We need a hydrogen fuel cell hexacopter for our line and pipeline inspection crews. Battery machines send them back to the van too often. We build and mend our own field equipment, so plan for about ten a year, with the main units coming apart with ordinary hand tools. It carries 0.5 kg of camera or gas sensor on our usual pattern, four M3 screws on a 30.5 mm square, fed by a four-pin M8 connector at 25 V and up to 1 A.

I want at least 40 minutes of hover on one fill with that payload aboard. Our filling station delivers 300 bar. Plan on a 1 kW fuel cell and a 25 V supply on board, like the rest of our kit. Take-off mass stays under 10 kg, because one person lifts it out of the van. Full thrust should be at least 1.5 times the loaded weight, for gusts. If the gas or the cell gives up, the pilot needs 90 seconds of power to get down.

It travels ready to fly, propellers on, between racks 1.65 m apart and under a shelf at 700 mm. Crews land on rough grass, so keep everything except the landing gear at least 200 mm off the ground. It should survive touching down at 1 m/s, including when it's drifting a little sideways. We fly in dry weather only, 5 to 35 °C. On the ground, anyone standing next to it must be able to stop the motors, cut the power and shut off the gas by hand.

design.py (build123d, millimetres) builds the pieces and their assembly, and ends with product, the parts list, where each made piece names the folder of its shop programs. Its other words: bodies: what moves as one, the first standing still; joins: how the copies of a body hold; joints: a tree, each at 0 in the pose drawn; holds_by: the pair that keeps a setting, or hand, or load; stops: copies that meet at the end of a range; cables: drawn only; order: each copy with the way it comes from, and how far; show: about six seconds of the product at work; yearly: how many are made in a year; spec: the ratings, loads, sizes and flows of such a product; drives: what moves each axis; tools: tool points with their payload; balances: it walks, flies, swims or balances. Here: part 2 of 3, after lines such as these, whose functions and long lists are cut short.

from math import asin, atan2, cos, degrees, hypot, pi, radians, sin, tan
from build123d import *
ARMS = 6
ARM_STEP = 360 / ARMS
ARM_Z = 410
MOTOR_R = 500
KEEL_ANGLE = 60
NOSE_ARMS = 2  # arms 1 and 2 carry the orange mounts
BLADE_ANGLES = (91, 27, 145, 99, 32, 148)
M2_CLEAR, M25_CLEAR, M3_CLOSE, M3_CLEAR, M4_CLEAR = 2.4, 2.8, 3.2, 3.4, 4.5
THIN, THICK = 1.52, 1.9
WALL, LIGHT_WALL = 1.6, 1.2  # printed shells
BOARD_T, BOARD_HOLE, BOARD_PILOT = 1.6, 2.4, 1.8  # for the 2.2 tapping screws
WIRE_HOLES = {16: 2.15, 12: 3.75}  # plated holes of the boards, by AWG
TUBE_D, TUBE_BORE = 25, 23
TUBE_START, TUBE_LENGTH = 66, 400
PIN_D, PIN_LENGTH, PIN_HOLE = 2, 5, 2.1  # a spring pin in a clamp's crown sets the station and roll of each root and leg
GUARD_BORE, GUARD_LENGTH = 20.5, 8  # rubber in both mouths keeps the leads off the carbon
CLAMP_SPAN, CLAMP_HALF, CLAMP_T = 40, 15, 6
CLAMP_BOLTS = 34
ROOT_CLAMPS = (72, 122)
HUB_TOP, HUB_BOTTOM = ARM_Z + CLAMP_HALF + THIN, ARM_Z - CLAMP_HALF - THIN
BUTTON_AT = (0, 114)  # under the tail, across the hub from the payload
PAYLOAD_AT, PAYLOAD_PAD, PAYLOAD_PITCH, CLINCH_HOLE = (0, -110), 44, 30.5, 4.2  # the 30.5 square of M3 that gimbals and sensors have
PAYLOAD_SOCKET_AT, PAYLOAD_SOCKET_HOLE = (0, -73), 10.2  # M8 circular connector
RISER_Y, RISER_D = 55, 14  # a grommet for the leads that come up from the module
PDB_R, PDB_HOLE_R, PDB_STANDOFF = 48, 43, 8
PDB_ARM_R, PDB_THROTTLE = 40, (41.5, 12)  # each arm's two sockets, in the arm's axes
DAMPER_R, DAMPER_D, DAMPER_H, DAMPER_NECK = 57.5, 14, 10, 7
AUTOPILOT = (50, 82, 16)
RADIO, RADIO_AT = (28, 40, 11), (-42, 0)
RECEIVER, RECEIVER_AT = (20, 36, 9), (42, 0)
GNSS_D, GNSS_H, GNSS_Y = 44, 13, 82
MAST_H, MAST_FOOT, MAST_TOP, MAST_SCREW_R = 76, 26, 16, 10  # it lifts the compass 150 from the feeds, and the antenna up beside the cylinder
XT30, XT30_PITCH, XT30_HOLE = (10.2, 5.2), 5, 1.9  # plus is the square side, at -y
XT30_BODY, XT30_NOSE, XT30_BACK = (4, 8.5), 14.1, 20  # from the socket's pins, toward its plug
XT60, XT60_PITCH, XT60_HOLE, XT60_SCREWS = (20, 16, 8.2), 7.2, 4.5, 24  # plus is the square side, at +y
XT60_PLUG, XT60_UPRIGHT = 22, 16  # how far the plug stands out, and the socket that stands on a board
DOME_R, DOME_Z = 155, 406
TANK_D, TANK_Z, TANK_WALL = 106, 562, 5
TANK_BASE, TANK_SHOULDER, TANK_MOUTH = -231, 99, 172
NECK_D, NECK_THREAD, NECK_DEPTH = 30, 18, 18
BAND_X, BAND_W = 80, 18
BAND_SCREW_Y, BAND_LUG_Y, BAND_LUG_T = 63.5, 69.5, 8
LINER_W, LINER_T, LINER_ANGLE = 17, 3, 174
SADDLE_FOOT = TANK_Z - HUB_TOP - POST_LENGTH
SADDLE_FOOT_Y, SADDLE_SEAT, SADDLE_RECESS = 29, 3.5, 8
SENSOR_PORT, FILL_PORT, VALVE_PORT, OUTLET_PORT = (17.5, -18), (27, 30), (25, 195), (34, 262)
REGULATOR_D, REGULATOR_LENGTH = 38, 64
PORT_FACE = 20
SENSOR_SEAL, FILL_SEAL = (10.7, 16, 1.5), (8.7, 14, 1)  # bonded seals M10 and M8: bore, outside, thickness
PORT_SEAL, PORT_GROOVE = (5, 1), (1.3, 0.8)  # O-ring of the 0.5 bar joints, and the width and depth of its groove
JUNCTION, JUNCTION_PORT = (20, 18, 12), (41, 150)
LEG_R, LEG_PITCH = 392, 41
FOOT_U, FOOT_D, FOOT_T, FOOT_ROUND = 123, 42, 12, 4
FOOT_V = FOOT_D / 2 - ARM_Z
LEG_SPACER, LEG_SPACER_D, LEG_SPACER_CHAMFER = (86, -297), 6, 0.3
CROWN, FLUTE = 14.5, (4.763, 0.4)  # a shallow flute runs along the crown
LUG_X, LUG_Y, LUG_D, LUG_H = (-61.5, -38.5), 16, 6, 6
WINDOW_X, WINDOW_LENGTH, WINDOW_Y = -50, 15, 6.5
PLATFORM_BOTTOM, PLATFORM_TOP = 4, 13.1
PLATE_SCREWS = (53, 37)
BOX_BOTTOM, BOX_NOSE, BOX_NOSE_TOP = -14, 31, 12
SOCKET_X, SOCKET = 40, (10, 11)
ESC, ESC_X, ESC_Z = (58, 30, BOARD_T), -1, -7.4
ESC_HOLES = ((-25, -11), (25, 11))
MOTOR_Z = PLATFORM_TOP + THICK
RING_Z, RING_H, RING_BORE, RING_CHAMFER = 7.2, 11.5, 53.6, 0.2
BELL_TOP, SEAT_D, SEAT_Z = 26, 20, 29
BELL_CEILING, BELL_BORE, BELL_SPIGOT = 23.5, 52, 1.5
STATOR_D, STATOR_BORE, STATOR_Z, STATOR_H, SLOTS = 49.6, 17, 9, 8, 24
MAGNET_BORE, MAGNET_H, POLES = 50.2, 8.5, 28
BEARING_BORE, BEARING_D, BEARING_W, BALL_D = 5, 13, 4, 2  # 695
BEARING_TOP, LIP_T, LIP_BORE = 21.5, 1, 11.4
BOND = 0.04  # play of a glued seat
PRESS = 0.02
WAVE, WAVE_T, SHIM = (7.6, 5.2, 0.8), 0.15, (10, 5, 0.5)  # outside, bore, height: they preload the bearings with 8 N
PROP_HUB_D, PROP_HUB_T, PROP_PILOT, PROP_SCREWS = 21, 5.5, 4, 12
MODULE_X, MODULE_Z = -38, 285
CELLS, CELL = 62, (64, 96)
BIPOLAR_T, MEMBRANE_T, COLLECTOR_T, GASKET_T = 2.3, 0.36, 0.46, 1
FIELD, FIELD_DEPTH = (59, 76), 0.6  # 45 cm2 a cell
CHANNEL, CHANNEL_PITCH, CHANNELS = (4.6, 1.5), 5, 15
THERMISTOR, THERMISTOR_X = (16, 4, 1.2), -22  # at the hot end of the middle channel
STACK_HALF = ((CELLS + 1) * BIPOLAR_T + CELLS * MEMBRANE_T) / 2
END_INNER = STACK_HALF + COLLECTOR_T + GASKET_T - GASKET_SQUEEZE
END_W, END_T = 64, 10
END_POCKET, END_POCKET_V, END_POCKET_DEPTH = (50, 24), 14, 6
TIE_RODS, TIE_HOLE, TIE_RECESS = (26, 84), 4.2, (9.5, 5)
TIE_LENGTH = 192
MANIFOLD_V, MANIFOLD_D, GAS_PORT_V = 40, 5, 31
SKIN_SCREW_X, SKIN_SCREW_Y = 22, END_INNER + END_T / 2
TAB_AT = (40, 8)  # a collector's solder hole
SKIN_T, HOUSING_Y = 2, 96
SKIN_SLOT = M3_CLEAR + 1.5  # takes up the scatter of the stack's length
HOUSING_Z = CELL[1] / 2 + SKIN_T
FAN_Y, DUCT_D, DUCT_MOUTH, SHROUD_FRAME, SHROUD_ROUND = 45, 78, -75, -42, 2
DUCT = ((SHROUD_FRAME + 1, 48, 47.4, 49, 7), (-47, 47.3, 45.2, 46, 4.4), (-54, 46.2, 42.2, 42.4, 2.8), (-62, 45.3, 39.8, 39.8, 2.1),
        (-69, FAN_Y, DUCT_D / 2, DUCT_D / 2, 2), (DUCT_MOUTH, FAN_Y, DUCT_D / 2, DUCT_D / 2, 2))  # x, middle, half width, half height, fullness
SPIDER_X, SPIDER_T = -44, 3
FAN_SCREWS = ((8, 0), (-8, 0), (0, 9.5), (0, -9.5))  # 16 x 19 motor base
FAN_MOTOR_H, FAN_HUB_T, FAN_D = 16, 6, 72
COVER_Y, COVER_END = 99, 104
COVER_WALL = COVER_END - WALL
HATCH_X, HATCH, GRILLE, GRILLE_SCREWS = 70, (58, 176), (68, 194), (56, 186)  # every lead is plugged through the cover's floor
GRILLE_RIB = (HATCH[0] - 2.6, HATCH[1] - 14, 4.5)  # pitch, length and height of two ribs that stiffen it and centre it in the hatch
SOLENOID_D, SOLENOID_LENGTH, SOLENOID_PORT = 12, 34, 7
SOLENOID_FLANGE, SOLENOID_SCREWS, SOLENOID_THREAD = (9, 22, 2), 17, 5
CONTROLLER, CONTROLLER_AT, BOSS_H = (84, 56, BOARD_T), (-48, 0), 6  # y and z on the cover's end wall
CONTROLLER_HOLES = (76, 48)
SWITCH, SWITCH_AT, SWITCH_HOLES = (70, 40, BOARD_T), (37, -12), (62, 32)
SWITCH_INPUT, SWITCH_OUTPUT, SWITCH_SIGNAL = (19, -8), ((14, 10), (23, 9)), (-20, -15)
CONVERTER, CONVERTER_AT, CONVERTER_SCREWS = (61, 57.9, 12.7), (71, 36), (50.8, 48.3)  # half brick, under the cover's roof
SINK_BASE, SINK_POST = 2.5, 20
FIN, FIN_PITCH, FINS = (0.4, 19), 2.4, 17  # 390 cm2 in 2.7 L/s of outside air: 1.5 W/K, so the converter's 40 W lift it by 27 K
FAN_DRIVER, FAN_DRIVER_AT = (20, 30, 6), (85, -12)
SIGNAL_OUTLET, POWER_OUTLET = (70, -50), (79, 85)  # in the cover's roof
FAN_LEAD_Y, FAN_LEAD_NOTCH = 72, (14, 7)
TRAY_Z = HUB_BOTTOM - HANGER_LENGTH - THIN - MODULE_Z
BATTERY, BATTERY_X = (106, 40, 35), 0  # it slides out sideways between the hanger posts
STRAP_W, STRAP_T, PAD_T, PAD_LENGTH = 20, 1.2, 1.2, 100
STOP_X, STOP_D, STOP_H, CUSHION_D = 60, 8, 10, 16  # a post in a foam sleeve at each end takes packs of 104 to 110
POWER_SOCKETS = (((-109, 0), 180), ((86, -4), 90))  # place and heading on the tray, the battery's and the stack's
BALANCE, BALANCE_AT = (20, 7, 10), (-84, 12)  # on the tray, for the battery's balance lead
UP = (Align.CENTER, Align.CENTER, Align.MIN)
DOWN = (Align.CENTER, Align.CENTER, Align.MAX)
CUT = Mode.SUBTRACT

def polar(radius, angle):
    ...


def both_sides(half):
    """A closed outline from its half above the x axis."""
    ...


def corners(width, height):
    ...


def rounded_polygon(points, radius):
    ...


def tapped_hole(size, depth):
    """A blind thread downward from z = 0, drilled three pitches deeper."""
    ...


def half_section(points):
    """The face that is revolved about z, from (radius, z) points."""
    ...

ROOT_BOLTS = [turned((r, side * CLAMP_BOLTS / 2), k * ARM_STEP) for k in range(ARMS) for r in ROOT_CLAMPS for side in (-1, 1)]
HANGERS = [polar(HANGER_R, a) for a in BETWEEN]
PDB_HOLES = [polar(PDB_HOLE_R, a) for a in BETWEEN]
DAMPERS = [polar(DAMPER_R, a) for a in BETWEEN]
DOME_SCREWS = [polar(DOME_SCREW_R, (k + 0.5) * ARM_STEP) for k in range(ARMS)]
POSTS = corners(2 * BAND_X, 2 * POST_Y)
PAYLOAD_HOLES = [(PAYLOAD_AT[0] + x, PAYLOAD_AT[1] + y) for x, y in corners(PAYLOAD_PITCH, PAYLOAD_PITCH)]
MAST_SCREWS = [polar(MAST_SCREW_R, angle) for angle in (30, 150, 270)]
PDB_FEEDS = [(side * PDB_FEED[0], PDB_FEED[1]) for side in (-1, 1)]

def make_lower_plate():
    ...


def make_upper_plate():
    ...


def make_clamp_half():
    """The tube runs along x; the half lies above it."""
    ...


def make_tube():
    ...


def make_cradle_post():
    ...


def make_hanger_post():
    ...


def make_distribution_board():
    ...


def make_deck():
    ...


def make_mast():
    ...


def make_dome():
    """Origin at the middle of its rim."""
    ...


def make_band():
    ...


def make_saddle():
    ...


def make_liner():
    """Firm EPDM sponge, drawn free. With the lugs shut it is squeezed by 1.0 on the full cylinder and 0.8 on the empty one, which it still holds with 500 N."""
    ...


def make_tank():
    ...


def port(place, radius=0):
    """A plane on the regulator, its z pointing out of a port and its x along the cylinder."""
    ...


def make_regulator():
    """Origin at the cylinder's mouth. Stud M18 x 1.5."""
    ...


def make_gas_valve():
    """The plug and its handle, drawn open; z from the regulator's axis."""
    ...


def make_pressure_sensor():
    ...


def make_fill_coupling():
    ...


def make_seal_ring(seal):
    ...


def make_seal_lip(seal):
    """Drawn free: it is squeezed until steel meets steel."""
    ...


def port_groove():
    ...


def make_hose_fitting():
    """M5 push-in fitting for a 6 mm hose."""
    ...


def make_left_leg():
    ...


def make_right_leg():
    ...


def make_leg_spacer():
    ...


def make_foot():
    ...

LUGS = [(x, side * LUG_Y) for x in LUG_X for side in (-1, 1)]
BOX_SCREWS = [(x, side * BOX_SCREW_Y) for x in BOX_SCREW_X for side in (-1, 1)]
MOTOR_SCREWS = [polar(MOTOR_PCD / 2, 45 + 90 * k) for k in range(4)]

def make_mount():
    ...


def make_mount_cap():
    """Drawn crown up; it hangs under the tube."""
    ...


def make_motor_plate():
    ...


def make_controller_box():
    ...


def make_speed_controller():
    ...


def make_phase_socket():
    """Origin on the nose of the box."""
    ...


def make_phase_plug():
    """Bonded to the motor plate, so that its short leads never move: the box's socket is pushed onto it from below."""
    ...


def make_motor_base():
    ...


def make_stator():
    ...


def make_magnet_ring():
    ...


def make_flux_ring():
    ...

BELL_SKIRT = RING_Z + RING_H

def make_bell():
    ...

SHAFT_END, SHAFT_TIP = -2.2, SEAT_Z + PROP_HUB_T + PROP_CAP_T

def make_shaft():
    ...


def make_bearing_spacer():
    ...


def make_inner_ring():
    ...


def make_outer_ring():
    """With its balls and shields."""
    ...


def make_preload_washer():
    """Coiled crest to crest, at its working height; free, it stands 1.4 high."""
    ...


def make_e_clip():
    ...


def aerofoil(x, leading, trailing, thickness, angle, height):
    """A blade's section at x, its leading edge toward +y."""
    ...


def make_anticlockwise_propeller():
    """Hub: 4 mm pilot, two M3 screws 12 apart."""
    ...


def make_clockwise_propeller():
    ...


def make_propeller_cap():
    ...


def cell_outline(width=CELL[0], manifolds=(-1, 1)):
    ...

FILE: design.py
def make_bipolar_plate():
    with BuildPart() as plate:
        extrude(cell_outline(), amount=BIPOLAR_T)
        with GridLocations(0, CHANNEL_PITCH, 1, CHANNELS):
            Box(CELL[0], *CHANNEL, align=UP, mode=CUT)  # open cathode channels
        with BuildSketch(Plane.XY.offset(BIPOLAR_T)):
            Rectangle(*FIELD)
            SlotCenterToCenter(2 * MANIFOLD_V, MANIFOLD_D + 2, rotation=90)
        extrude(amount=-FIELD_DEPTH, mode=CUT)  # anode field, from manifold to manifold
    return plate.part


def make_membrane():
    with BuildPart() as membrane:
        extrude(cell_outline(), amount=MEMBRANE_T)
    return membrane.part


def make_collector():
    with BuildPart() as collector:
        with BuildSketch():
            add(cell_outline(manifolds=(1,)))
            with Locations((TAB_AT[0] - 6, TAB_AT[1])):
                SlotOverall(26, 14)
            with Locations(TAB_AT):
                Circle(2, mode=CUT)
        extrude(amount=COLLECTOR_T)
    return collector.part


def make_gasket():
    with BuildPart() as gasket:
        extrude(cell_outline(manifolds=(1,)), amount=GASKET_T)
    return gasket.part


GAS_WELL, GAS_GROOVE = (5, 6.5), (4, 2.5)  # width and depth
PORT_BORE, SKIN_THREAD = 4, 8


def make_end_plate():
    """Its inner face lies on z = 0."""
    with BuildPart() as plate:
        Box(END_W, CELL[1], END_T, align=UP)
        with BuildSketch(Plane.XY.offset(END_T)):
            with GridLocations(0, 2 * END_POCKET_V, 1, 2):
                RectangleRounded(*END_POCKET, 4)
        extrude(amount=-END_POCKET_DEPTH, mode=CUT)
        with Locations(*[(x, y, END_T) for x, y in corners(*TIE_RODS)]):
            CounterBoreHole(TIE_HOLE / 2, TIE_RECESS[0] / 2, TIE_RECESS[1])
        with Locations((0, -GAS_PORT_V)):
            Cylinder(GAS_WELL[0] / 2, GAS_WELL[1], align=UP, mode=CUT)
        with BuildSketch():
            SlotCenterPoint((0, (MANIFOLD_V - GAS_PORT_V) / 2), (0, MANIFOLD_V), GAS_GROOVE[0])
        extrude(amount=GAS_GROOVE[1], mode=CUT)  # to the far manifold: gas runs down the cells, and the purge draws their water from below
        with Locations(Plane.YZ.offset(END_W / 2).location * Pos(-GAS_PORT_V, END_T / 2)):  # the valve's seat
            Cylinder(PORT_BORE / 2, END_W / 2, align=DOWN, mode=CUT)
            with GridLocations(SOLENOID_SCREWS, 0, 2, 1):
                add(tapped_hole(2, SOLENOID_THREAD), mode=CUT)
        for x, y in corners(2 * SKIN_SCREW_X, CELL[1]):
            with Locations(Plane(origin=(x, y, END_T / 2), z_dir=(0, y, 0))):
                add(tapped_hole(3, SKIN_THREAD), mode=CUT)
    return plate.part


def make_tie_sleeve():
    with BuildPart() as sleeve:
        Cylinder(2, 2 * (END_INNER + END_T - TIE_RECESS[1]) - 1)
        Cylinder(1.55, TIE_LENGTH, mode=CUT)
    return sleeve.part


def duct(side, wall):
    """One fan's duct, flaring from its round mouth to half of the stack's face; with a wall, the room inside it."""
    rows = [(DUCT[0][0] + 1, *DUCT[0][1:]), *DUCT[1:-1], (DUCT_MOUTH - 1, *DUCT[-1][1:])] if wall else DUCT
    sections = []
    for x, middle, width, height, fullness in rows:
        reach = lambda a: (abs(cos(a) / (width - wall)) ** fullness + abs(sin(a) / (height - wall)) ** fullness) ** (-1 / fullness)
        points = [(x, side * middle + reach(k * pi / 16) * cos(k * pi / 16), reach(k * pi / 16) * sin(k * pi / 16)) for k in range(32)]
        sections.append(Wire([Edge.make_spline(points, periodic=True, parameters=list(range(33)))]))
    return Solid.make_loft(sections)


def skins(way):
    """The lips that cover half of the stack above and below, with pads for the tray; way is the sign of their x."""
    with BuildPart(mode=Mode.PRIVATE) as lips:
        with Locations(*[(way * (END_W / 4 + 0.1), 0, z) for z in (HOUSING_Z - SKIN_T / 2, SKIN_T / 2 - HOUSING_Z)]):
            Box(END_W / 2 - 0.2, 2 * HOUSING_Y, SKIN_T)
        with Locations(*[(way * SKIN_SCREW_X, side * SKIN_SCREW_Y, HOUSING_Z) for side in (-1, 1)]):
            Cylinder(4.5, TRAY_Z - HOUSING_Z, align=UP)
        with BuildSketch():
            with Locations(*[(way * SKIN_SCREW_X, side * SKIN_SCREW_Y) for side in (-1, 1)]):
                SlotOverall(SKIN_SLOT, M3_CLEAR, rotation=90)
        extrude(amount=2 * HOUSING_Z, both=True, mode=CUT)
    return lips.part


def make_fan_shroud():
    with BuildPart() as shroud:
        with Locations((-END_W / 2, 0)):
            Box(-SHROUD_FRAME - END_W / 2, 2 * HOUSING_Y, 2 * HOUSING_Z, align=(Align.MAX, Align.CENTER, Align.CENTER))
        fillet(shroud.edges() - shroud.faces().sort_by(Axis.X)[-1].edges(), SHROUD_ROUND)
        add([duct(side, 0) for side in (-1, 1)])
        with Locations((-END_W / 2, 0)):
            Box(-SHROUD_FRAME - END_W / 2 - WALL, 2 * (HOUSING_Y - SKIN_T), CELL[1], align=(Align.MAX, Align.CENTER, Align.CENTER), mode=CUT)
        add([duct(side, WALL) for side in (-1, 1)], mode=CUT)
        with BuildSketch(Plane.YZ.offset(SPIDER_X)):
            with GridLocations(2 * FAN_Y, 0, 2, 1):
                Circle(14)
                Rectangle(3, 2 * DUCT[1][3] + 1.6)
            Rectangle(2 * (DUCT[1][1] + DUCT[1][2]) + 2.4, 3)
            with GridLocations(2 * FAN_Y, 0, 2, 1):
                Circle(3.5, mode=CUT)
                with Locations(*FAN_SCREWS):
                    Circle(M3_CLEAR / 2, mode=CUT)
        extrude(amount=SPIDER_T)
        add(skins(-1))
        with Locations(*[(-33, side * FAN_LEAD_Y, HOUSING_Z) for side in (-1, 1)]):
            Box(*FAN_LEAD_NOTCH, 3 * SKIN_T, mode=CUT)  # the fans' leads
    return shroud.part


BOARD_BOSSES = [(y + dy, z + dz) for (y, z), holes in ((CONTROLLER_AT, CONTROLLER_HOLES), (SWITCH_AT, SWITCH_HOLES)) for dy, dz in corners(*holes)]
SINK_POSTS = [(CONVERTER_AT[0] + x, CONVERTER_AT[1] + y) for x, y in corners(*CONVERTER_SCREWS)]
GRILLE_HOLES = [(HATCH_X + x, y) for x, y in corners(*GRILLE_SCREWS)]
FIN_SPAN = (FINS - 1) * FIN_PITCH + FIN[0]


def make_intake_cover():
    """It holds the electronics, which the stack's air cools on its way in"""
    start, roof = END_W / 2, HOUSING_Z - WALL
    with BuildPart() as cover:
        with Locations((start, 0)):
            Box(COVER_END - start, 2 * COVER_Y, 2 * HOUSING_Z, align=(Align.MIN, Align.CENTER, Align.CENTER))
        offset(amount=-WALL, openings=cover.faces().sort_by(Axis.X)[0])
        add(skins(1))
        with Locations(*[(start, 0, z) for z in (HOUSING_Z - SKIN_T / 2, SKIN_T / 2 - HOUSING_Z)]):
            Box(6, 2 * HOUSING_Y, SKIN_T, align=(Align.CENTER,) * 3)
        with BuildSketch(Plane.XY.offset(-HOUSING_Z)):
            with Locations((HATCH_X, 0)):
                RectangleRounded(*HATCH, 5)
        extrude(amount=WALL, mode=CUT)
        with Locations(*[(x, y, -HOUSING_Z) for x, y in GRILLE_HOLES]):
            Cylinder(3, BOSS_H + 1, align=UP)
            Cylinder(BOARD_PILOT / 2, BOSS_H, align=UP, mode=CUT)
        with BuildSketch(Plane.YZ.offset(COVER_WALL)):
            for y, z, count in ((0, -40, 21), (CONTROLLER_AT[0], 38, 11)):
                with Locations((y, z)):
                    with GridLocations(8, 0, count, 1):
                        SlotOverall(12, 5, rotation=90)
            with Locations((CONVERTER_AT[1], roof - SINK_POST + FIN[1] / 2)):
                RectangleRounded(FIN_SPAN, FIN[1], 2)  # outside air, straight into the fins
        extrude(amount=WALL, mode=CUT)
        with Locations(*[Plane.YZ.offset(COVER_WALL).location * Pos(y, z) for y, z in BOARD_BOSSES]):
            Cylinder(3, BOSS_H, align=DOWN)
            Cylinder(BOARD_PILOT / 2, BOSS_H, align=DOWN, mode=CUT)
        for side in (-1, 1):
            with Locations(Plane(origin=(start + SOLENOID_PORT, side * COVER_Y, side * GAS_PORT_V), x_dir=(1, 0, 0), z_dir=(0, side, 0))):
                Cylinder(7.5, 2 * WALL, mode=CUT)  # the gas fittings
                Box(SOLENOID_PORT, 15, 2 * WALL, align=(Align.MAX, Align.CENTER, Align.CENTER), mode=CUT)
        with BuildSketch(Plane.XY.offset(roof)):
            with Locations(*[(start + 12, side * FAN_LEAD_Y) for side in (-1, 1)]):
                RectangleRounded(*FAN_LEAD_NOTCH, 2)
            with Locations(SIGNAL_OUTLET):
                RectangleRounded(16, 20, 3)
            with Locations(POWER_OUTLET):
                RectangleRounded(21, 13, 3)
            with Locations(*SINK_POSTS):
                Circle(M3_CLEAR / 2)
        extrude(amount=WALL, mode=CUT)
    return cover.part


def make_intake_grille():
    with BuildPart() as grille:
        with BuildSketch():
            RectangleRounded(*GRILLE, 3)
            with GridLocations(0, 7.5, 1, 23):
                SlotOverall(GRILLE_RIB[0] - 4, 5, mode=CUT)
            with Locations(*corners(*GRILLE_SCREWS)):
                Circle(BOARD_HOLE / 2 + 0.1, mode=CUT)
        extrude(amount=WALL)
        with Locations((0, 0, WALL)):
            with GridLocations(GRILLE_RIB[0], 0, 2, 1):
                Box(2, *GRILLE_RIB[1:], align=UP)
    return grille.part


def make_solenoid():
    """Its flange lies on z = 0, sealed by an O-ring and clocked by two screws; an M5 port looks along x."""
    with BuildPart() as valve:
        Box(*SOLENOID_FLANGE, align=UP)
        with Locations((0, 0, SOLENOID_FLANGE[2])):
            Box(SOLENOID_D, SOLENOID_D, SOLENOID_D, align=UP)
            Cylinder(SOLENOID_D / 2 - 0.1, SOLENOID_LENGTH - SOLENOID_FLANGE[2], align=UP)
        with GridLocations(0, SOLENOID_SCREWS, 1, 2):
            Cylinder(M2_CLEAR / 2, SOLENOID_FLANGE[2], align=UP, mode=CUT)
        add(port_groove(), mode=CUT)
        Cylinder(1, SOLENOID_PORT + 1, align=UP, mode=CUT)
        with Locations(Plane(origin=(SOLENOID_D / 2, 0, SOLENOID_PORT), z_dir=(1, 0, 0))):
            Cylinder(2.5, 4.6, align=DOWN, mode=CUT)
            Cylinder(1, SOLENOID_D / 2, align=DOWN, mode=CUT)
    return valve.part


def make_stack_controller():
    with BuildPart() as board:
        with BuildSketch():
            RectangleRounded(*CONTROLLER[:2], 2)
            with Locations(*corners(*CONTROLLER_HOLES)):
                Circle(BOARD_HOLE / 2, mode=CUT)
        extrude(amount=CONTROLLER[2])
    return board.part


def make_load_switch():
    with BuildPart() as board:
        with BuildSketch():
            RectangleRounded(*SWITCH[:2], 2)
            with Locations(*corners(*SWITCH_HOLES)):
                Circle(BOARD_HOLE / 2, mode=CUT)
            with Locations(SWITCH_INPUT):
                with GridLocations(XT60_PITCH, 0, 2, 1):
                    Circle(XT60_HOLE / 2, mode=CUT)
            with Locations(*SWITCH_OUTPUT):
                Circle(WIRE_HOLES[12] / 2, mode=CUT)
        extrude(amount=SWITCH[2])
    return board.part


def make_converter():
    """Its base plate lies on z = 0 and looks up. Its pins are left out"""
    with BuildPart() as brick:
        with BuildSketch():
            RectangleRounded(*CONVERTER[:2], 2)
            with Locations(*corners(*CONVERTER_SCREWS)):
                Circle(M3_CLOSE / 2, mode=CUT)
        extrude(amount=-CONVERTER[2])
    return brick.part


def make_heat_sink():
    """The converter lies under it on thermal paste; its screws clamp only metal, against the four posts."""
    with BuildPart() as sink:
        with BuildSketch():
            Rectangle(*CONVERTER[:2])
            with Locations(*corners(*CONVERTER_SCREWS)):
                Circle(M3_CLEAR / 2, mode=CUT)
        extrude(amount=SINK_BASE)
        with Locations((0, 0, SINK_BASE)):
            with GridLocations(0, FIN_PITCH, 1, FINS):
                Box(CONVERTER[0], *FIN, align=UP)
    return sink.part


def make_fan_stator():
    with BuildPart() as stator:
        Cylinder(12.8, 3, align=UP)
        Cylinder(4.4, FAN_MOTOR_H - 3, align=UP)
        with Locations((0, 0, 4)):
            Cylinder(11, 8.5, align=UP)
        with Locations(*FAN_SCREWS):
            Cylinder(1.5, 4, align=UP, mode=CUT)
        Cylinder(2.25, FAN_MOTOR_H, align=UP, mode=CUT)
    return stator.part


def make_fan_bell():
    with BuildPart() as bell:
        revolve(half_section([(0, 0.5), (2.2, 0.5), (2.2, 13.5), (11.25, 13.5), (11.25, 3.5), (13.95, 3.5), (13.95, 14.4), (13.35, 15), (5.5, 15),
                              (5.5, FAN_MOTOR_H), (2.5, FAN_MOTOR_H), (2.5, FAN_MOTOR_H + 13), (0, FAN_MOTOR_H + 13)]))
        with Locations((0, 0, 14)):
            with PolarLocations(8.4, 6):
                Cylinder(2.3, 3, mode=CUT)
    return bell.part


def make_fan_propeller():
    """A pusher: turning anticlockwise, it blows toward its nut, and so draws air through the stack."""
    rows = ((4, 2.5, 2.5, 1.6, 35), (12, 4.5, 5, 1.4, 28), (22, 5, 7, 1.2, 21), (31, 3.5, 6.5, 1, 16), (FAN_D / 2 - 0.5, 0, 4.5, 0.7, 14))
    with BuildPart() as prop:
        Cylinder(6.5, FAN_HUB_T, align=UP)
        blade = Solid.make_loft([aerofoil(*row, FAN_HUB_T / 2) for row in rows]).mirror(Plane.XY.offset(FAN_HUB_T / 2))
        with PolarLocations(0, 3):
            add(blade)
        Cylinder(2.5, FAN_HUB_T, align=UP, mode=CUT)
    return prop.part


def make_fan_nut():
    with BuildPart() as nut:
        Cylinder(5.8, 1.2, align=UP)
        with BuildSketch():
            RegularPolygon(4, 6, major_radius=False)
        extrude(amount=5)
        Cylinder(3.8, 7, align=UP)
        Cylinder(2.5, 7, align=UP, mode=CUT)
    return nut.part


SKIN_SCREWS = corners(2 * SKIN_SCREW_X, 2 * SKIN_SCREW_Y)
BATTERY_STOPS = [(BATTERY_X + side * STOP_X, 0) for side in (-1, 1)]
XT60_HOLES = [(x + dx, y + dy) for (x, y), heading in POWER_SOCKETS for dx, dy in (polar(XT60_SCREWS / 2, heading + side * 90) for side in (-1, 1))]


def make_tray():
    """With the keel's x and y. It carries the module below and the battery above"""
    front, back = MODULE_X - END_W / 2, MODULE_X + END_W / 2
    nose, tail = min(XT60_HOLES)[0] - 5, max(XT60_HOLES)[0] + 5
    with BuildPart() as tray:
        with BuildSketch():
            add(rounded_polygon(both_sides([(nose, 17), (front - 14, 17), (front, 31), (front, HOUSING_Y), (back, HOUSING_Y), (back, 46),
                                            (back + 10, 28), (46, 28), (58, 42), (69, 42), (69, 15), (tail, 15)]), 3))
            with Locations((MODULE_X, 66), (MODULE_X, -66)):
                RectangleRounded(38, 40, 6, mode=CUT)
            with GridLocations(64, 0, 2, 1):
                RectangleRounded(32, 28, 6, mode=CUT)
            with Locations(*[(BATTERY_X, side * (BATTERY[1] + STRAP_T) / 2) for side in (-1, 1)]):
                SlotOverall(STRAP_W + 4, 2.4, mode=CUT)
            with Locations(*HANGERS, *BATTERY_STOPS):
                Circle(M3_CLEAR / 2, mode=CUT)
            with Locations(*[(MODULE_X + x, y) for x, y in SKIN_SCREWS]):
                SlotOverall(SKIN_SLOT, M3_CLEAR, rotation=90, mode=CUT)
            with Locations(*XT60_HOLES):
                Circle(M25_CLEAR / 2, mode=CUT)
        extrude(amount=THIN)
    return tray.part


def make_pad():
    """Rubber between the pouch and the tray"""
    with BuildPart() as pad:
        with BuildSketch():
            RectangleRounded(PAD_LENGTH, BATTERY[1], 1)
        extrude(amount=PAD_T)
    return pad.part


def make_strap():
    """Origin on the tray, under the middle of the battery."""
    with BuildPart() as strap:
        with BuildSketch(Plane.YZ):
            height = THIN + PAD_T + BATTERY[2]
            with Locations((0, height / 2 - THIN)):
                RectangleRounded(BATTERY[1] + 2 * STRAP_T, height + 2 * STRAP_T, STRAP_T)
                Rectangle(BATTERY[1], height, mode=CUT)
        extrude(amount=STRAP_W / 2, both=True)
    return strap.part


def make_power_socket():
    """XT60 with a mounting flange; its mouth looks along x. Its two pins are left out"""
    with BuildPart() as socket:
        Box(*XT60, align=UP)
        with BuildSketch():
            SlotCenterToCenter(XT60_SCREWS, 7, rotation=90)
        extrude(amount=2)
        with GridLocations(0, XT60_SCREWS, 1, 2):
            Cylinder(M25_CLEAR / 2, 2, align=UP, mode=CUT)
        extrude(xt60_nose(), amount=-8, mode=CUT)
    return socket.part


def make_feed_socket():
    """The XT60 that stands on a board, in the flanged socket's axes."""
    back = XT60[0] / 2 - XT60_UPRIGHT
    with BuildPart() as socket:
        with Locations((back, 0)):
            Box(XT60_UPRIGHT, *XT60[1:], align=(Align.MIN, Align.CENTER, Align.MIN))
        with BuildSketch(Plane.YZ.offset(back)):
            with Locations(*[(side * XT60_PITCH / 2, XT60[2] / 2) for side in (-1, 1)]):
                Circle(XT60_HOLE / 2 - 0.15)
        extrude(amount=-3)
        extrude(xt60_nose(), amount=-8, mode=CUT)
    return socket.part


def xt60_nose(grip=0):
    low, high = 1 - grip / 2, 7.2 + grip / 2
    with BuildSketch(Plane.YZ.offset(XT60[0] / 2), mode=Mode.PRIVATE) as nose:
        Polygon((-6.8, 2.8), (-5, low), (6.8, low), (6.8, high), (-5, high), (-6.8, 5.4), align=None)  # the two bevels on the minus side key it
    return nose.sketch


def make_power_plug():
    mouth = XT60[0] / 2
    with BuildPart() as plug:
        with BuildSketch(Plane.XY.offset(0.1)):
            Polygon(*both_sides([(mouth, 8), (mouth + 9, 8), (mouth + XT60_PLUG, 5.5)]), align=None)
        extrude(amount=XT60[2] - 0.1)
        chamfer(plug.edges().group_by(Axis.Z)[-1], 0.8)
        extrude(xt60_nose(grip=PRESS), amount=-7.5)
    return plug.part


def xt30_nose(grip=0):
    low, high = 0.7 - grip / 2, 4.5 + grip / 2
    with BuildSketch(Plane.YZ.offset(XT30_BODY[1]), mode=Mode.PRIVATE) as nose:
        Polygon((-4.3, low), (3.2, low), (4.3, 1.8), (4.3, 3.4), (3.2, high), (-4.3, high), align=None)
    return nose.sketch


def make_arm_socket():
    """Origin on the board between its two pins; its nose looks along x. Its solder lugs are left out"""
    pin, height = XT30_HOLE - 0.3, XT30[1] / 2
    with BuildPart() as socket:
        with Locations((XT30_BODY[0], 0)):
            Box(XT30_BODY[1] - XT30_BODY[0], *XT30, align=(Align.MIN, Align.CENTER, Align.MIN))
        extrude(xt30_nose(grip=PRESS), amount=XT30_NOSE - XT30_BODY[1])
        with Locations(*[(0, side * XT30_PITCH / 2, height) for side in (-1, 1)]):
            Cylinder(pin / 2, height + 2.5, align=DOWN)
            with Locations((-1, 0)):
                Box(XT30_BODY[0] + 1, 2, 2, align=(Align.MIN, Align.CENTER, Align.CENTER))
    return socket.part


def make_arm_plug():
    with BuildPart() as plug:
        with Locations((XT30_BODY[1], 0)):
            Box(XT30_BACK - XT30_BODY[1], *XT30, align=(Align.MIN, Align.CENTER, Align.MIN))
        extrude(xt30_nose(), amount=XT30_NOSE - XT30_BODY[1] + 0.4, mode=CUT)
    return plug.part


# ======== Bought units and standard parts
def case(size, radius=2):
    with BuildPart() as unit:
        with BuildSketch():
            RectangleRounded(*size[:2], radius)
        extrude(amount=size[2])
        chamfer(unit.edges().group_by(Axis.Z)[-1], 0.8)
    return unit.part


def make_autopilot():
    with BuildPart() as pilot:
        add(case(AUTOPILOT, 6))
        with Locations((0, AUTOPILOT[1] / 2 - 7, AUTOPILOT[2]), (0, 7 - AUTOPILOT[1] / 2, AUTOPILOT[2])):
            with GridLocations(13, 0, 3, 1):
                Box(10, 4, 3, align=DOWN, mode=CUT)  # keyed sockets
    return pilot.part


def make_gnss():
    with BuildPart() as puck:
        Cylinder(GNSS_D / 2, GNSS_H, align=UP)
        fillet(puck.edges().group_by(Axis.Z)[-1], 5)
    return puck.part


def make_damper():
    """A hollow ball with a neck and a lip at each end; origin on the upper plate."""
    neck, belly, face = DAMPER_NECK / 2, DAMPER_D / 2, DAMPER_H / 2
    with BuildPart() as damper:
        with BuildSketch(Plane.XZ):
            with Locations((0, face)):
                Circle(belly)
                Rectangle(DAMPER_D, DAMPER_H, mode=Mode.INTERSECT)
            for z, out in ((0, -1), (DAMPER_H, 1)):
                lip = ((0, 0), (neck, 0), (neck, THIN), (neck + 1.5, THIN), (neck + 0.8, THIN + 1.5), (0, THIN + 1.5))
                Polygon(*[(x, z + out * y) for x, y in lip][::out], align=None)
            with Locations((0, face)):
                Ellipse(belly - 1, face - 0.6, mode=CUT)
                Rectangle(DAMPER_NECK - 2.4, 2 * DAMPER_H, mode=CUT)
            split(bisect_by=Plane.YZ)
        revolve()
    return damper.part


def make_payload_socket():
    """Origin on the panel's face; bush M10 x 0.75. Its contacts are left out"""
    with BuildPart() as socket:
        revolve(half_section([(0, -15), (2.5, -15), (2.5, -12), (5, -12), (5, 0), (6.5, 0), (6.5, 2.6), (6.1, 3), (4, 3), (4, -4), (2.7, -4), (2.7, 2.5), (0, 2.5)]))
    return socket.part


def make_clinch_nut():
    with BuildPart() as nut:
        revolve(half_section([(1.5, -0.9), (CLINCH_HOLE / 2, -0.9), (CLINCH_HOLE / 2, 0), (3.15, 0), (3.15, 1.5), (1.5, 1.5)]))
    return nut.part


def make_index_pin():
    with BuildPart() as pin:
        Cylinder(PIN_D / 2, PIN_LENGTH, align=DOWN)
        chamfer(pin.edges().filter_by(GeomType.CIRCLE), 0.2)
        Cylinder(PIN_D / 2 - 0.4, PIN_LENGTH, align=DOWN, mode=CUT)
        Box(PIN_D, 0.24, PIN_LENGTH, align=(Align.MIN, Align.CENTER, Align.MAX), mode=CUT)
    return pin.part


def make_button():
    """Origin on the panel's face; bush M8 x 0.75."""
    with BuildPart() as button:
        revolve(half_section([(0, -15), (3.5, -15), (3.5, -9), (4, -9), (4, 0), (5.8, 0), (5.8, 1.5), (5, 2.3), (3, 2.3), (3, 4.5), (0, 4.8)]))
    return button.part


def make_standoff():
    with BuildPart() as standoff:
        with BuildSketch():
            RegularPolygon(2.75, 6, major_radius=False)
            Circle(1.5, mode=CUT)
        extrude(amount=PDB_STANDOFF)
    return standoff.part


def make_grommet():
    with BuildPart() as grommet:
        r = RISER_D / 2
        revolve(half_section([(r - 1.5, -1.5), (r + 0.8, -1.5), (r + 1.5, 0), (r, 0), (r, THIN), (r + 1.5, THIN), (r + 0.8, THIN + 1.5), (r - 1.5, THIN + 1.5)]))
    return grommet.part


def make_o_ring(bore, cord):
    with BuildPart() as ring:
        Torus((bore + cord) / 2, cord / 2)
    return ring.part


CAP_HEADS = {2: (3.8, 1.5), 2.5: (4.5, 2), 3: (5.5, 2.5), 4: (7, 3)}  # ISO 4762: head and key
BUTTON_HEADS = {2.5: (4.7, 1.4, 1.5), 3: (5.7, 1.65, 2), 4: (7.6, 2.2, 2.5)}  # ISO 7380: head, height and key


def make_cap_screw(size, length):
    head, key = CAP_HEADS[size]
    with BuildPart() as screw:
        Cylinder(head / 2, size, align=UP)
        Cylinder(size / 2, length, align=DOWN)
        with BuildSketch(Plane.XY.offset(size)):
            RegularPolygon(key / 2, 6, major_radius=False)
        extrude(amount=-0.55 * size, mode=CUT)
    return screw.part


def make_button_screw(size, length):
    head, height, key = BUTTON_HEADS[size]
    with BuildPart() as screw:
        revolve(half_section([(0, -length), (size / 2, -length), (size / 2, 0), (head / 2, 0), (head / 2, 0.2 * height), (0.4 * head, 0.65 * height), (0.25 * head, height), (0, height)]))
        with BuildSketch(Plane.XY.offset(height)):
            RegularPolygon(key / 2, 6, major_radius=False)
        extrude(amount=-0.6 * height, mode=CUT)
    return screw.part


def make_board_screw():
    with BuildPart() as screw:
        revolve(half_section([(0, -6.5), (0.3, -6.5), (1.1, -4.75), (1.1, 0), (2.1, 0), (2.1, 1.05), (1.4, 1.8), (0, 1.8)]))
    return screw.part


def make_nut(size, flats, height, collar=0):
    with BuildPart() as nut:
        with BuildSketch():
            RegularPolygon(flats / 2, 6, major_radius=False)
        extrude(amount=height)
        Cylinder(flats / 2 - 0.15, height + collar, align=UP)
        Cylinder(size / 2, height + collar, align=UP, mode=CUT)
    return nut.part


def make_ring(outside, bore, height, align=UP):
    with BuildPart() as ring:
        Cylinder(outside / 2, height, align=align)
        Cylinder(bore / 2, height, align=align, mode=CUT)
    return ring.part


def make_tie_rod():
    with BuildPart() as rod:
        Cylinder(1.5, TIE_LENGTH, align=DOWN)
    return rod.part


# ======== Places
EACH = range(ARMS)
SIDES = (-1, 1)
FLIP = Rot(180, 0, 0)
ARM = [Rot(0, 0, -k * ARM_STEP) * Pos(0, 0, ARM_Z) for k in EACH]
TIP = [arm * Pos(MOTOR_R, 0, 0) for arm in ARM]
MOTOR = [tip * Pos(0, 0, MOTOR_Z) for tip in TIP]
ROTOR = [Pos(motor.position) * Rot(0, 0, angle) for motor, angle in zip(MOTOR, BLADE_ANGLES)]
LEG = [arm * Pos(LEG_R, 0, 0) for arm in ARM]
ACROSS = Rot(-90, 0, 0)  # z along y
KEEL = Rot(0, 0, KEEL_ANGLE)
TANK = KEEL * Pos(0, 0, TANK_Z)
REGULATOR = TANK * Pos(TANK_MOUTH, 0, 0)
MODULE = KEEL * Pos(MODULE_X, 0, MODULE_Z)
STACK_END = [MODULE * Rot(-90 * side, 0, 0) for side in SIDES]
SOLENOID = [MODULE * Plane(origin=(END_W / 2, side * SKIN_SCREW_Y, side * GAS_PORT_V), x_dir=(0, side, 0), z_dir=(1, 0, 0)).location for side in SIDES]
SOLENOID_OUT = [valve * Pos(SOLENOID_D / 2, 0, SOLENOID_PORT) * Rot(0, 90, 0) for valve in SOLENOID]
forward = lambda x, y, z: MODULE * Plane(origin=(x, y, z), x_dir=(0, -1, 0), z_dir=(-1, 0, 0)).location
FAN = [forward(SPIDER_X, side * FAN_Y, 0) for side in SIDES]
STACK_BOARD, SWITCH_BOARD = (forward(COVER_WALL - BOSS_H, *place) for place in (CONTROLLER_AT, SWITCH_AT))
DRIVER = forward(COVER_WALL, *FAN_DRIVER_AT)

SINK = MODULE * Pos(*CONVERTER_AT, HOUSING_Z - WALL - SINK_POST - SINK_BASE)
PROBE, TAP = (STACK_END[1] * Pos(x, v, CHANNEL[1] - BIPOLAR_T / 2) * FLIP for x, v in ((THERMISTOR_X, 0), (-THERMISTOR_X, -2 * CHANNEL_PITCH)))
TRAY = KEEL * Pos(0, 0, MODULE_Z + TRAY_Z + THIN)
POWER = [TRAY * Pos(*place, 0) * Rot(0, 0, heading) for place, heading in POWER_SOCKETS]
PDB_Z = HUB_BOTTOM + THIN + PDB_STANDOFF
PDB_TOP = KEEL * Pos(0, 0, PDB_Z + BOARD_T)
UPRIGHT = Rot(0, -90, 0) * Pos(XT60_UPRIGHT - XT60[0] / 2, 0, -XT60[2] / 2)
FEED = [*[KEEL * Pos(x, y, PDB_Z) * Rot(0, 0, 90 * side) * FLIP * UPRIGHT for (x, y), side in zip(PDB_FEEDS, SIDES)],
        SWITCH_BOARD * Pos(*SWITCH_INPUT, BOARD_T) * Rot(0, 0, 90) * UPRIGHT]
ARM_SOCKET = [arm * Pos(PDB_ARM_R, 0, PDB_Z + BOARD_T - ARM_Z) for arm in ARM]
DECK_TOP = KEEL * Pos(0, 0, HUB_TOP + DAMPER_H + THIN)
MAST = KEEL * Pos(0, GNSS_Y, HUB_TOP)
PAYLOAD_SOCKET = KEEL * Pos(*PAYLOAD_SOCKET_AT, HUB_BOTTOM) * FLIP
LEG_GRIP, FOOT_GRIP = CLAMP_HALF + THICK, FOOT_T / 2 + THICK
LEG_PINS = (LEG_SPACER, (FOOT_U, FOOT_V))
BEARING_Z = (0, BEARING_TOP - BEARING_W)
TIE_FACE = END_INNER + END_T - TIE_RECESS[1]
WASHER_T = 0.5
on_regulator = lambda place, radius=PORT_FACE: REGULATOR * port(place, radius).location
SENSOR, FILLER = on_regulator(SENSOR_PORT, PORT_FACE + SENSOR_SEAL[2]), on_regulator(FILL_PORT, PORT_FACE + FILL_SEAL[2])
FITTINGS = [on_regulator(OUTLET_PORT), *SOLENOID_OUT]

if __name__ == "__main__":
    clamp_half, tube, mount, mount_cap = make_clamp_half(), make_tube(), make_mount(), make_mount_cap()
    left_leg, right_leg, leg_spacer, foot = make_left_leg(), make_right_leg(), make_leg_spacer(), make_foot()
    motor_plate, motor_base, stator, bearing_spacer = make_motor_plate(), make_motor_base(), make_stator(), make_bearing_spacer()
    inner_ring, outer_ring, shaft, e_clip = make_inner_ring(), make_outer_ring(), make_shaft(), make_e_clip()
    bell, flux_ring, magnet_ring, propeller_cap = make_bell(), make_flux_ring(), make_magnet_ring(), make_propeller_cap()
    clockwise, anticlockwise = make_clockwise_propeller(), make_anticlockwise_propeller()
    controller_box, speed_controller, phase_socket, phase_plug = make_controller_box(), make_speed_controller(), make_phase_socket(), make_phase_plug()
    cradle_post, hanger_post, band, saddle, liner = make_cradle_post(), make_hanger_post(), make_band(), make_saddle(), make_liner()
    bipolar_plate, membrane, collector, gasket, end_plate = make_bipolar_plate(), make_membrane(), make_collector(), make_gasket(), make_end_plate()
    tie_rod, tie_sleeve, solenoid, hose_fitting = make_tie_rod(), make_tie_sleeve(), make_solenoid(), make_hose_fitting()
    fan_stator, fan_bell, fan_propeller, fan_nut = make_fan_stator(), make_fan_bell(), make_fan_propeller(), make_fan_nut()
    power_socket, power_plug, damper, standoff = make_power_socket(), make_power_plug(), make_damper(), make_standoff()
    bolt, locknut, washer, board_screw = make_cap_screw(3, 40), make_nut(3, 5.5, 2.4, 1.6), make_ring(7, 3.2, WASHER_T), make_board_screw()
    feed_socket, arm_socket, arm_plug, port_seal = make_feed_socket(), make_arm_socket(), make_arm_plug(), make_o_ring(*PORT_SEAL)
    index_pin, preload_washer, shim, clinch_nut = make_index_pin(), make_preload_washer(), make_ring(*SHIM), make_clinch_nut()
    insert, battery_stop, cushion, sink_post = make_ring(4, 3, 4, DOWN), make_ring(STOP_D, 3, STOP_H), make_ring(CUSHION_D, STOP_D + BOND, STOP_H), make_ring(6, 3, SINK_POST)
    guard, socket_nut = make_ring(TUBE_BORE - BOND, GUARD_BORE, GUARD_LENGTH), make_nut(2.5, 5, 2, 0.75)
    cap_2x3, cap_2x6 = make_cap_screw(2, 3), make_cap_screw(2, 6)
    cap_25x12, cap_25x10, cap_4x12, cap_4x16 = make_cap_screw(2.5, 12), make_cap_screw(2.5, 10), make_cap_screw(4, 12), make_cap_screw(4, 16)
    button_25x8, button_4x10 = make_button_screw(2.5, 8), make_button_screw(4, 10)
    button_3x5, button_3x6, button_3x8, button_3x12, button_3x22 = (make_button_screw(3, length) for length in (5, 6, 8, 12, 22))
    assembly = Compound(children=[
        KEEL * Pos(0, 0, HUB_BOTTOM) * make_lower_plate(),  # Lower plate-1
        KEEL * Pos(0, 0, HUB_TOP - THIN) * make_upper_plate(),  # Upper plate-1
        *[arm * Pos(r, 0, 0) * Rot(turn, 0, 0) * clamp_half for arm in ARM for turn in (180, 0) for r in ROOT_CLAMPS],  # Clamp half
        *[leg * Pos(i * LEG_PITCH / 2, 0, 0) * Rot(-90 * side, 0, 0) * clamp_half for leg in LEG for side in SIDES for i in SIDES],  # Clamp half
        *[KEEL * Pos(x, y, HUB_TOP) * bolt for x, y in ROOT_BOLTS],  # Root bolt
        *[KEEL * Pos(x, y, HUB_BOTTOM) * FLIP * locknut for x, y in ROOT_BOLTS],  # Root nut
        *[arm * Pos(ROOT_CLAMPS[1], 0, CLAMP_HALF) * index_pin for arm in ARM],  # Index pin
        *[leg * Pos(LEG_PITCH / 2, CLAMP_HALF, 0) * ACROSS * index_pin for leg in LEG],  # Index pin
        KEEL * Pos(0, -RISER_Y, HUB_BOTTOM) * make_grommet(),  # Grommet-1
        *[arm * tube for arm in ARM],  # Arm tube
        *[arm * Pos(x, 0, 0) * Rot(0, 90, 0) * guard for arm in ARM for x in (TUBE_START, TUBE_START + TUBE_LENGTH - GUARD_LENGTH)],  # Edge guard
        *[leg * left_leg for leg in LEG],  # Left leg plate
        *[leg * right_leg for leg in LEG],  # Right leg plate
        *[leg * Pos(u, LEG_GRIP, v) * ACROSS * bolt for leg in LEG for u, v in corners(LEG_PITCH, CLAMP_BOLTS)],  # Leg bolt
        *[leg * Pos(u, -LEG_GRIP, v) * ACROSS * FLIP * locknut for leg in LEG for u, v in corners(LEG_PITCH, CLAMP_BOLTS)],  # Leg nut
        *[leg * Pos(LEG_SPACER[0], -FOOT_T / 2, LEG_SPACER[1]) * ACROSS * leg_spacer for leg in LEG],  # Leg spacer
        *[leg * Pos(FOOT_U, -FOOT_T / 2, FOOT_V) * ACROSS * foot for leg in LEG],  # Foot
        *[leg * Pos(u, FOOT_GRIP, v) * ACROSS * button_3x22 for leg in LEG for u, v in LEG_PINS],  # Foot screw
        *[leg * Pos(u, -FOOT_GRIP, v) * ACROSS * FLIP * locknut for leg in LEG for u, v in LEG_PINS],  # Foot nut
        *[tip * mount for tip in TIP[:NOSE_ARMS]],  # Nose mount
        *[tip * mount for tip in TIP[NOSE_ARMS:]],  # Mount
        *[tip * FLIP * mount_cap for tip in TIP[:NOSE_ARMS]],  # Nose mount cap
        *[tip * FLIP * mount_cap for tip in TIP[NOSE_ARMS:]],  # Mount cap
        *[tip * Pos(x, y, LUG_H) * cap_25x12 for tip in TIP for x, y in LUGS],  # Sleeve screw
        *[tip * Pos(WINDOW_X, 0, -CROWN) * FLIP * cap_2x3 for tip in TIP],  # Mount index screw
        *[tip * Pos(0, 0, PLATFORM_TOP) * motor_plate for tip in TIP],  # Motor plate
        *[motor * Pos(x, y, 0) * washer for motor in MOTOR for x, y in corners(*PLATE_SCREWS)],  # Plate washer
        *[motor * Pos(x, y, WASHER_T) * button_3x8 for motor in MOTOR for x, y in corners(*PLATE_SCREWS)],  # Plate screw
        *[motor * Pos(x, y, -THICK) * FLIP * button_3x8 for motor in MOTOR for x, y in MOTOR_SCREWS],  # Motor screw
        *[motor * motor_base for motor in MOTOR],  # Motor base
        *[motor * Pos(0, 0, STATOR_Z) * stator for motor in MOTOR],  # Stator
        *[motor * Pos(0, 0, z) * outer_ring for motor in MOTOR for z in BEARING_Z],  # Bearing outer ring
        *[motor * Pos(0, 0, z) * inner_ring for motor in MOTOR for z in BEARING_Z],  # Bearing inner ring
        *[motor * Pos(0, 0, BEARING_W) * bearing_spacer for motor in MOTOR],  # Bearing spacer
        *[rotor * shaft for rotor in ROTOR],  # Shaft
        *[rotor * Pos(0, 0, -0.72) * e_clip for rotor in ROTOR],  # Shaft clip
        *[rotor * Pos(0, 0, BEARING_TOP) * preload_washer for rotor in ROTOR],  # Preload washer
        *[rotor * Pos(0, 0, BEARING_TOP + WAVE[2]) * shim for rotor in ROTOR],  # Bearing shim
        *[rotor * bell for rotor in ROTOR],  # Bell
        *[rotor * Pos(0, 0, RING_Z) * flux_ring for rotor in ROTOR],  # Flux ring
        *[rotor * Pos(0, 0, BELL_SKIRT - BELL_SPIGOT - MAGNET_H) * magnet_ring for rotor in ROTOR],  # Magnet ring
        *[rotor * Pos(0, 0, SEAT_Z) * clockwise for rotor in ROTOR[0::2]],  # Clockwise propeller
        *[rotor * Pos(0, 0, SEAT_Z) * anticlockwise for rotor in ROTOR[1::2]],  # Anticlockwise propeller
        *[rotor * Pos(0, 0, SEAT_Z + PROP_HUB_T) * propeller_cap for rotor in ROTOR],  # Propeller cap
        *[rotor * Pos(side * PROP_SCREWS / 2, 0, SHAFT_TIP) * button_3x12 for rotor in ROTOR for side in SIDES],  # Propeller screw
        *[tip * controller_box for tip in TIP],  # Controller box
        *[tip * Pos(x, y, PLATFORM_BOTTOM - 3) * FLIP * cap_25x10 for tip in TIP for x, y in BOX_SCREWS],  # Box screw
        *[tip * Pos(ESC_X, 0, ESC_Z) * speed_controller for tip in TIP],  # Speed controller
        *[tip * Pos(ESC_X + x, y, ESC_Z + ESC[2]) * board_screw for tip in TIP for x, y in ESC_HOLES],  # Speed controller screw
        *[tip * Pos(SOCKET_X, 0, BOX_NOSE_TOP) * phase_socket for tip in TIP],  # Phase socket
        *[tip * Pos(SOCKET_X, 0, BOX_NOSE_TOP) * phase_plug for tip in TIP],  # Phase plug
        *[KEEL * Pos(x, y, HUB_BOTTOM + THIN) * standoff for x, y in PDB_HOLES],  # Standoff
        *[KEEL * Pos(x, y, HUB_BOTTOM) * FLIP * button_3x5 for x, y in PDB_HOLES],  # Standoff screw
        *[PDB_TOP * Pos(x, y, 0) * button_3x5 for x, y in PDB_HOLES],  # Standoff screw
        KEEL * Pos(0, 0, PDB_Z) * make_distribution_board(),  # Distribution board-1
        *[place * arm_socket for place in ARM_SOCKET],  # Arm socket
        *[place * arm_plug for place in ARM_SOCKET],  # Arm plug
        *[KEEL * Pos(x, y, HUB_BOTTOM + THIN) * clinch_nut for x, y in PAYLOAD_HOLES],  # Payload nut
        PAYLOAD_SOCKET * make_payload_socket(),  # Payload socket-1
        KEEL * Pos(*PAYLOAD_SOCKET_AT, HUB_BOTTOM + THIN) * make_nut(10, 12, 2.5),  # Payload socket nut-1
        KEEL * Pos(*BUTTON_AT, HUB_BOTTOM) * FLIP * make_button(),  # Arming button-1
        KEEL * Pos(*BUTTON_AT, HUB_BOTTOM + THIN) * make_nut(8, 10, 2),  # Button nut-1
        *[KEEL * Pos(x, y, HUB_TOP) * damper for x, y in DAMPERS],  # Damper
        DECK_TOP * Pos(0, 0, -THIN) * make_deck(),  # Deck-1
        DECK_TOP * make_autopilot(),  # Autopilot-1
        MAST * make_mast(),  # Mast-1
        *[MAST * Pos(x, y, -THIN) * FLIP * board_screw for x, y in MAST_SCREWS],  # Mast screw
        MAST * Pos(0, 0, MAST_H) * make_gnss(),  # Satellite receiver-1
        DECK_TOP * Pos(*RADIO_AT, 0) * case(RADIO),  # Telemetry radio-1
        DECK_TOP * Pos(*RECEIVER_AT, 0) * case(RECEIVER),  # Control receiver-1
        KEEL * Pos(0, 0, DOME_Z) * make_dome(),  # Dome-1
        *[KEEL * Pos(x, y, HUB_TOP) * FLIP * insert for x, y in DOME_SCREWS],  # Dome insert
        *[KEEL * Pos(x, y, HUB_TOP - THIN) * FLIP * button_3x6 for x, y in DOME_SCREWS],  # Dome screw
        *[KEEL * Pos(x, y, HUB_TOP) * cradle_post for x, y in POSTS],  # Cradle post
        *[KEEL * Pos(x, y, HUB_TOP - THIN) * FLIP * button_4x10 for x, y in POSTS],  # Post screw
        *[TANK * Pos(side * BAND_X, 0, 0) * saddle for side in SIDES],  # Saddle
        *[TANK * Pos(x, y, SADDLE_SEAT - SADDLE_FOOT) * cap_4x12 for x, y in POSTS],  # Saddle screw
        *[TANK * Pos(side * BAND_X, 0, 0) * band for side in SIDES],  # Band
        *[TANK * Pos(side * BAND_X, 0, 0) * Rot(turn + 90 - LINER_ANGLE / 2, 0, 0) * liner for turn in (180, 0) for side in SIDES],  # Liner
        *[TANK * Pos(x, y, BAND_LUG_T) * cap_4x16 for x, y in corners(2 * BAND_X, 2 * BAND_SCREW_Y)],  # Band screw
        TANK * make_tank(),  # Hydrogen cylinder-1
        REGULATOR * make_regulator(),  # Regulator-1
        REGULATOR * Pos(0.75, 0, 0) * Rot(0, 90, 0) * make_o_ring(NECK_THREAD, 2),  # Neck seal-1
        on_regulator(VALVE_PORT, 0) * make_gas_valve(),  # Gas valve-1
        on_regulator(SENSOR_PORT) * make_seal_ring(SENSOR_SEAL),  # Sensor seal ring-1
        on_regulator(SENSOR_PORT) * make_seal_lip(SENSOR_SEAL),  # Sensor seal lip-1
        SENSOR * make_pressure_sensor(),  # Pressure sensor-1
        on_regulator(FILL_PORT) * make_seal_ring(FILL_SEAL),  # Fill seal ring-1
        on_regulator(FILL_PORT) * make_seal_lip(FILL_SEAL),  # Fill seal lip-1
        FILLER * make_fill_coupling(),  # Fill coupling-1
        on_regulator(JUNCTION_PORT, REGULATOR_D / 2 - 1.5) * case(JUNCTION),  # Sensor junction-1
        *[place * hose_fitting for place in FITTINGS],  # Hose fitting
        *[place * Pos(0, 0, PORT_GROOVE[1] / 2) * port_seal for place in (*FITTINGS, *SOLENOID)],  # Port seal
        *[end * Pos(0, 0, END_INNER) * end_plate for end in STACK_END],  # End plate
        *[end * Pos(0, 0, STACK_HALF + COLLECTOR_T) * gasket for end in STACK_END],  # Gasket
        *[end * Pos(0, 0, STACK_HALF) * collector for end in STACK_END],  # Collector
        *[STACK_END[1] * Pos(0, 0, k * (BIPOLAR_T + MEMBRANE_T) - STACK_HALF) * bipolar_plate for k in range(CELLS + 1)],  # Bipolar plate
        *[STACK_END[1] * Pos(0, 0, k * (BIPOLAR_T + MEMBRANE_T) + BIPOLAR_T - STACK_HALF) * membrane for k in range(CELLS)],  # Membrane
        *[STACK_END[1] * Pos(x, y, 0) * tie_sleeve for x, y in corners(*TIE_RODS)],  # Tie sleeve
        *[STACK_END[1] * Pos(x, y, TIE_LENGTH / 2) * tie_rod for x, y in corners(*TIE_RODS)],  # Tie rod
        *[end * Pos(x, y, TIE_FACE) * washer for end in STACK_END for x, y in corners(*TIE_RODS)],  # Tie washer
        *[end * Pos(x, y, TIE_FACE + WASHER_T) * locknut for end in STACK_END for x, y in corners(*TIE_RODS)],  # Tie nut
        *[place * solenoid for place in SOLENOID],  # Solenoid valve
        *[place * Pos(0, side * SOLENOID_SCREWS / 2, SOLENOID_FLANGE[2]) * cap_2x6 for place in SOLENOID for side in SIDES],  # Valve screw
        PROBE * case(THERMISTOR, 1),  # Thermistor-1
        TAP * case(THERMISTOR, 1),  # Cell tap-1
        MODULE * make_fan_shroud(),  # Fan shroud-1
        *[fan * fan_stator for fan in FAN],  # Fan stator
        *[fan * fan_bell for fan in FAN],  # Fan bell
        *[fan * Pos(0, 0, FAN_MOTOR_H) * fan_propeller for fan in FAN],  # Fan propeller
        *[fan * Pos(0, 0, FAN_MOTOR_H + FAN_HUB_T) * fan_nut for fan in FAN],  # Fan nut
        *[fan * Pos(x, y, -SPIDER_T) * FLIP * button_3x6 for fan in FAN for x, y in FAN_SCREWS],  # Fan screw
        MODULE * make_intake_cover(),  # Intake cover-1
        STACK_BOARD * make_stack_controller(),  # Stack controller-1
        *[STACK_BOARD * Pos(x, y, CONTROLLER[2]) * board_screw for x, y in corners(*CONTROLLER_HOLES)],  # Stack controller screw
        SWITCH_BOARD * make_load_switch(),  # Load switch-1
        *[SWITCH_BOARD * Pos(x, y, SWITCH[2]) * board_screw for x, y in corners(*SWITCH_HOLES)],  # Load switch screw
        SINK * make_heat_sink(),  # Heat sink-1
        SINK * make_converter(),  # Converter-1
        *[SINK * Pos(x, y, -CONVERTER[2]) * FLIP * button_3x22 for x, y in corners(*CONVERTER_SCREWS)],  # Converter screw
        *[SINK * Pos(x, y, SINK_BASE) * sink_post for x, y in corners(*CONVERTER_SCREWS)],  # Sink post
        *[MODULE * Pos(x, y, HOUSING_Z) * button_3x6 for x, y in SINK_POSTS],  # Sink screw
        DRIVER * case(FAN_DRIVER),  # Fan driver-1
        MODULE * Pos(HATCH_X, 0, -HOUSING_Z - WALL) * make_intake_grille(),  # Intake grille-1
        *[MODULE * Pos(x, y, -HOUSING_Z - WALL) * FLIP * board_screw for x, y in GRILLE_HOLES],  # Grille screw
        *[MODULE * Pos(x, y, -HOUSING_Z) * FLIP * button_3x8 for x, y in SKIN_SCREWS],  # Housing screw
        TRAY * Pos(0, 0, -THIN) * make_tray(),  # Tray-1
        *[MODULE * Pos(x, y, TRAY_Z + THIN) * button_3x12 for x, y in SKIN_SCREWS],  # Tray screw
        *[TRAY * Pos(x, y, 0) * hanger_post for x, y in HANGERS],  # Hanger post
        *[TRAY * Pos(x, y, -THIN) * FLIP * button_3x8 for x, y in HANGERS],  # Hanger screw
        *[KEEL * Pos(x, y, HUB_BOTTOM + THIN) * button_3x8 for x, y in HANGERS],  # Hanger screw
        *[TRAY * Pos(x, y, 0) * battery_stop for x, y in BATTERY_STOPS],  # Battery stop
        *[TRAY * Pos(x, y, 0) * cushion for x, y in BATTERY_STOPS],  # Stop cushion
        *[TRAY * Pos(x, y, -THIN) * FLIP * button_3x8 for x, y in BATTERY_STOPS],  # Stop screw
        TRAY * Pos(BATTERY_X, 0, 0) * make_pad(),  # Anti-slip pad-1
        TRAY * Pos(BATTERY_X, 0, PAD_T) * case(BATTERY),  # Battery-1
        TRAY * Pos(BATTERY_X, 0, 0) * make_strap(),  # Battery strap-1
        TRAY * Pos(*BALANCE_AT, 0) * case(BALANCE, 1),  # Balance socket-1
        *[place * power_socket for place in POWER],  # Power socket
        *[place * feed_socket for place in FEED],  # Feed socket
        *[place * power_plug for place in (*POWER, *FEED)],  # Power plug
        *[TRAY * Pos(x, y, 2) * button_25x8 for x, y in XT60_HOLES],  # Socket screw
        *[TRAY * Pos(x, y, -THIN) * FLIP * socket_nut for x, y in XT60_HOLES],  # Socket nut
    ])


# ======== Product
X, Y, Z = (1, 0, 0), (0, 1, 0), (0, 0, 1)
BELOW = (0, 0, -1)


def at(place, *point):
    return [round(v, 3) for v in (place * Pos(*point)).position]


def way(place, direction, sign=1):
    return [round(sign * v, 5) for v in (place * Pos(*direction)).position - place.position]


def copies(name, count, group=0, skip=0):
    """The names of one group of count copies."""
    return [f"{name}-{skip + group * count + i + 1}" for i in range(count)]


def put(names, direction=None, travel=20):
    step = {"put": [names] if isinstance(names, str) else names}
    return {**step, "from": list(direction), "travel": travel} if direction else step


def group(name, *steps):
    return {"group": name, "steps": list(steps)}


def made(folder, material, finish, **more):
    return {"folder": folder, "material": material, "finish": finish, **more}


def bought(name, material, finish, grams, *threads, **more):
    return {"bought": name, "material": material, "finish": finish, "grams": grams, **({"threads": list(threads)} if threads else {}), **more}


def thread(male, d, pitch, start, end):
    return {"male": male, "d": d, "pitch": pitch, "from": list(start), "to": list(end)}


def standard(name, finish="stainless steel"):
    return {"bought": name, "finish": finish}


def port_thread(place, d, pitch):
    return thread(False, d, pitch, at(port(place).location, 0, 0, PORT_FACE), at(port(place).location, 0, 0, PORT_FACE - 9))


AL6061, AL6063, AL7075 = "aluminium 6061-T6", "aluminium 6063-T6", "aluminium 7075-T6"
BLACK, ORANGE, BRIGHT = "#1b1c1e anodised", "#f07818 anodised", "aluminium"
REGULATOR_NAME = "hydrogen cylinder regulator, two stages, 350 bar to 0.5 bar, M18 x 1.5, with quarter-turn shut-off valve and rupture disc"
FAN_MOTOR = "brushless fan motor, outrunner 22 x 4, 2300 rpm/V, 12 V 25 W, M5 shaft"
SENSOR_SEAL_NAME, FILL_SEAL_NAME = "bonded seal M10, 10.7 x 16 x 1.5, nitrile, 400 bar", "bonded seal M8, 8.7 x 14 x 1, nitrile, 400 bar"
ROTOR_MOTOR = "frameless brushless outrunner motor 5008: wound stator with 24 coils and a ring of 28 magnets, 300 rpm/V, 25 V, 22 A peak"

PIECES = {
    "Lower plate": made("lower_plate", AL7075, BLACK),
    "Upper plate": made("upper_plate", AL7075, BLACK),
    "Clamp half": made("clamp_half", AL6061, BLACK),
    "Left leg plate": made("left_leg", AL7075, BLACK),
    "Right leg plate": made("right_leg", AL7075, BLACK),
    "Leg spacer": made("leg_spacer", AL6061, ORANGE),
    "Foot": made("foot", "acetal (POM)", "black plastic"),
    "Nose mount": made("mount", AL6061, ORANGE),
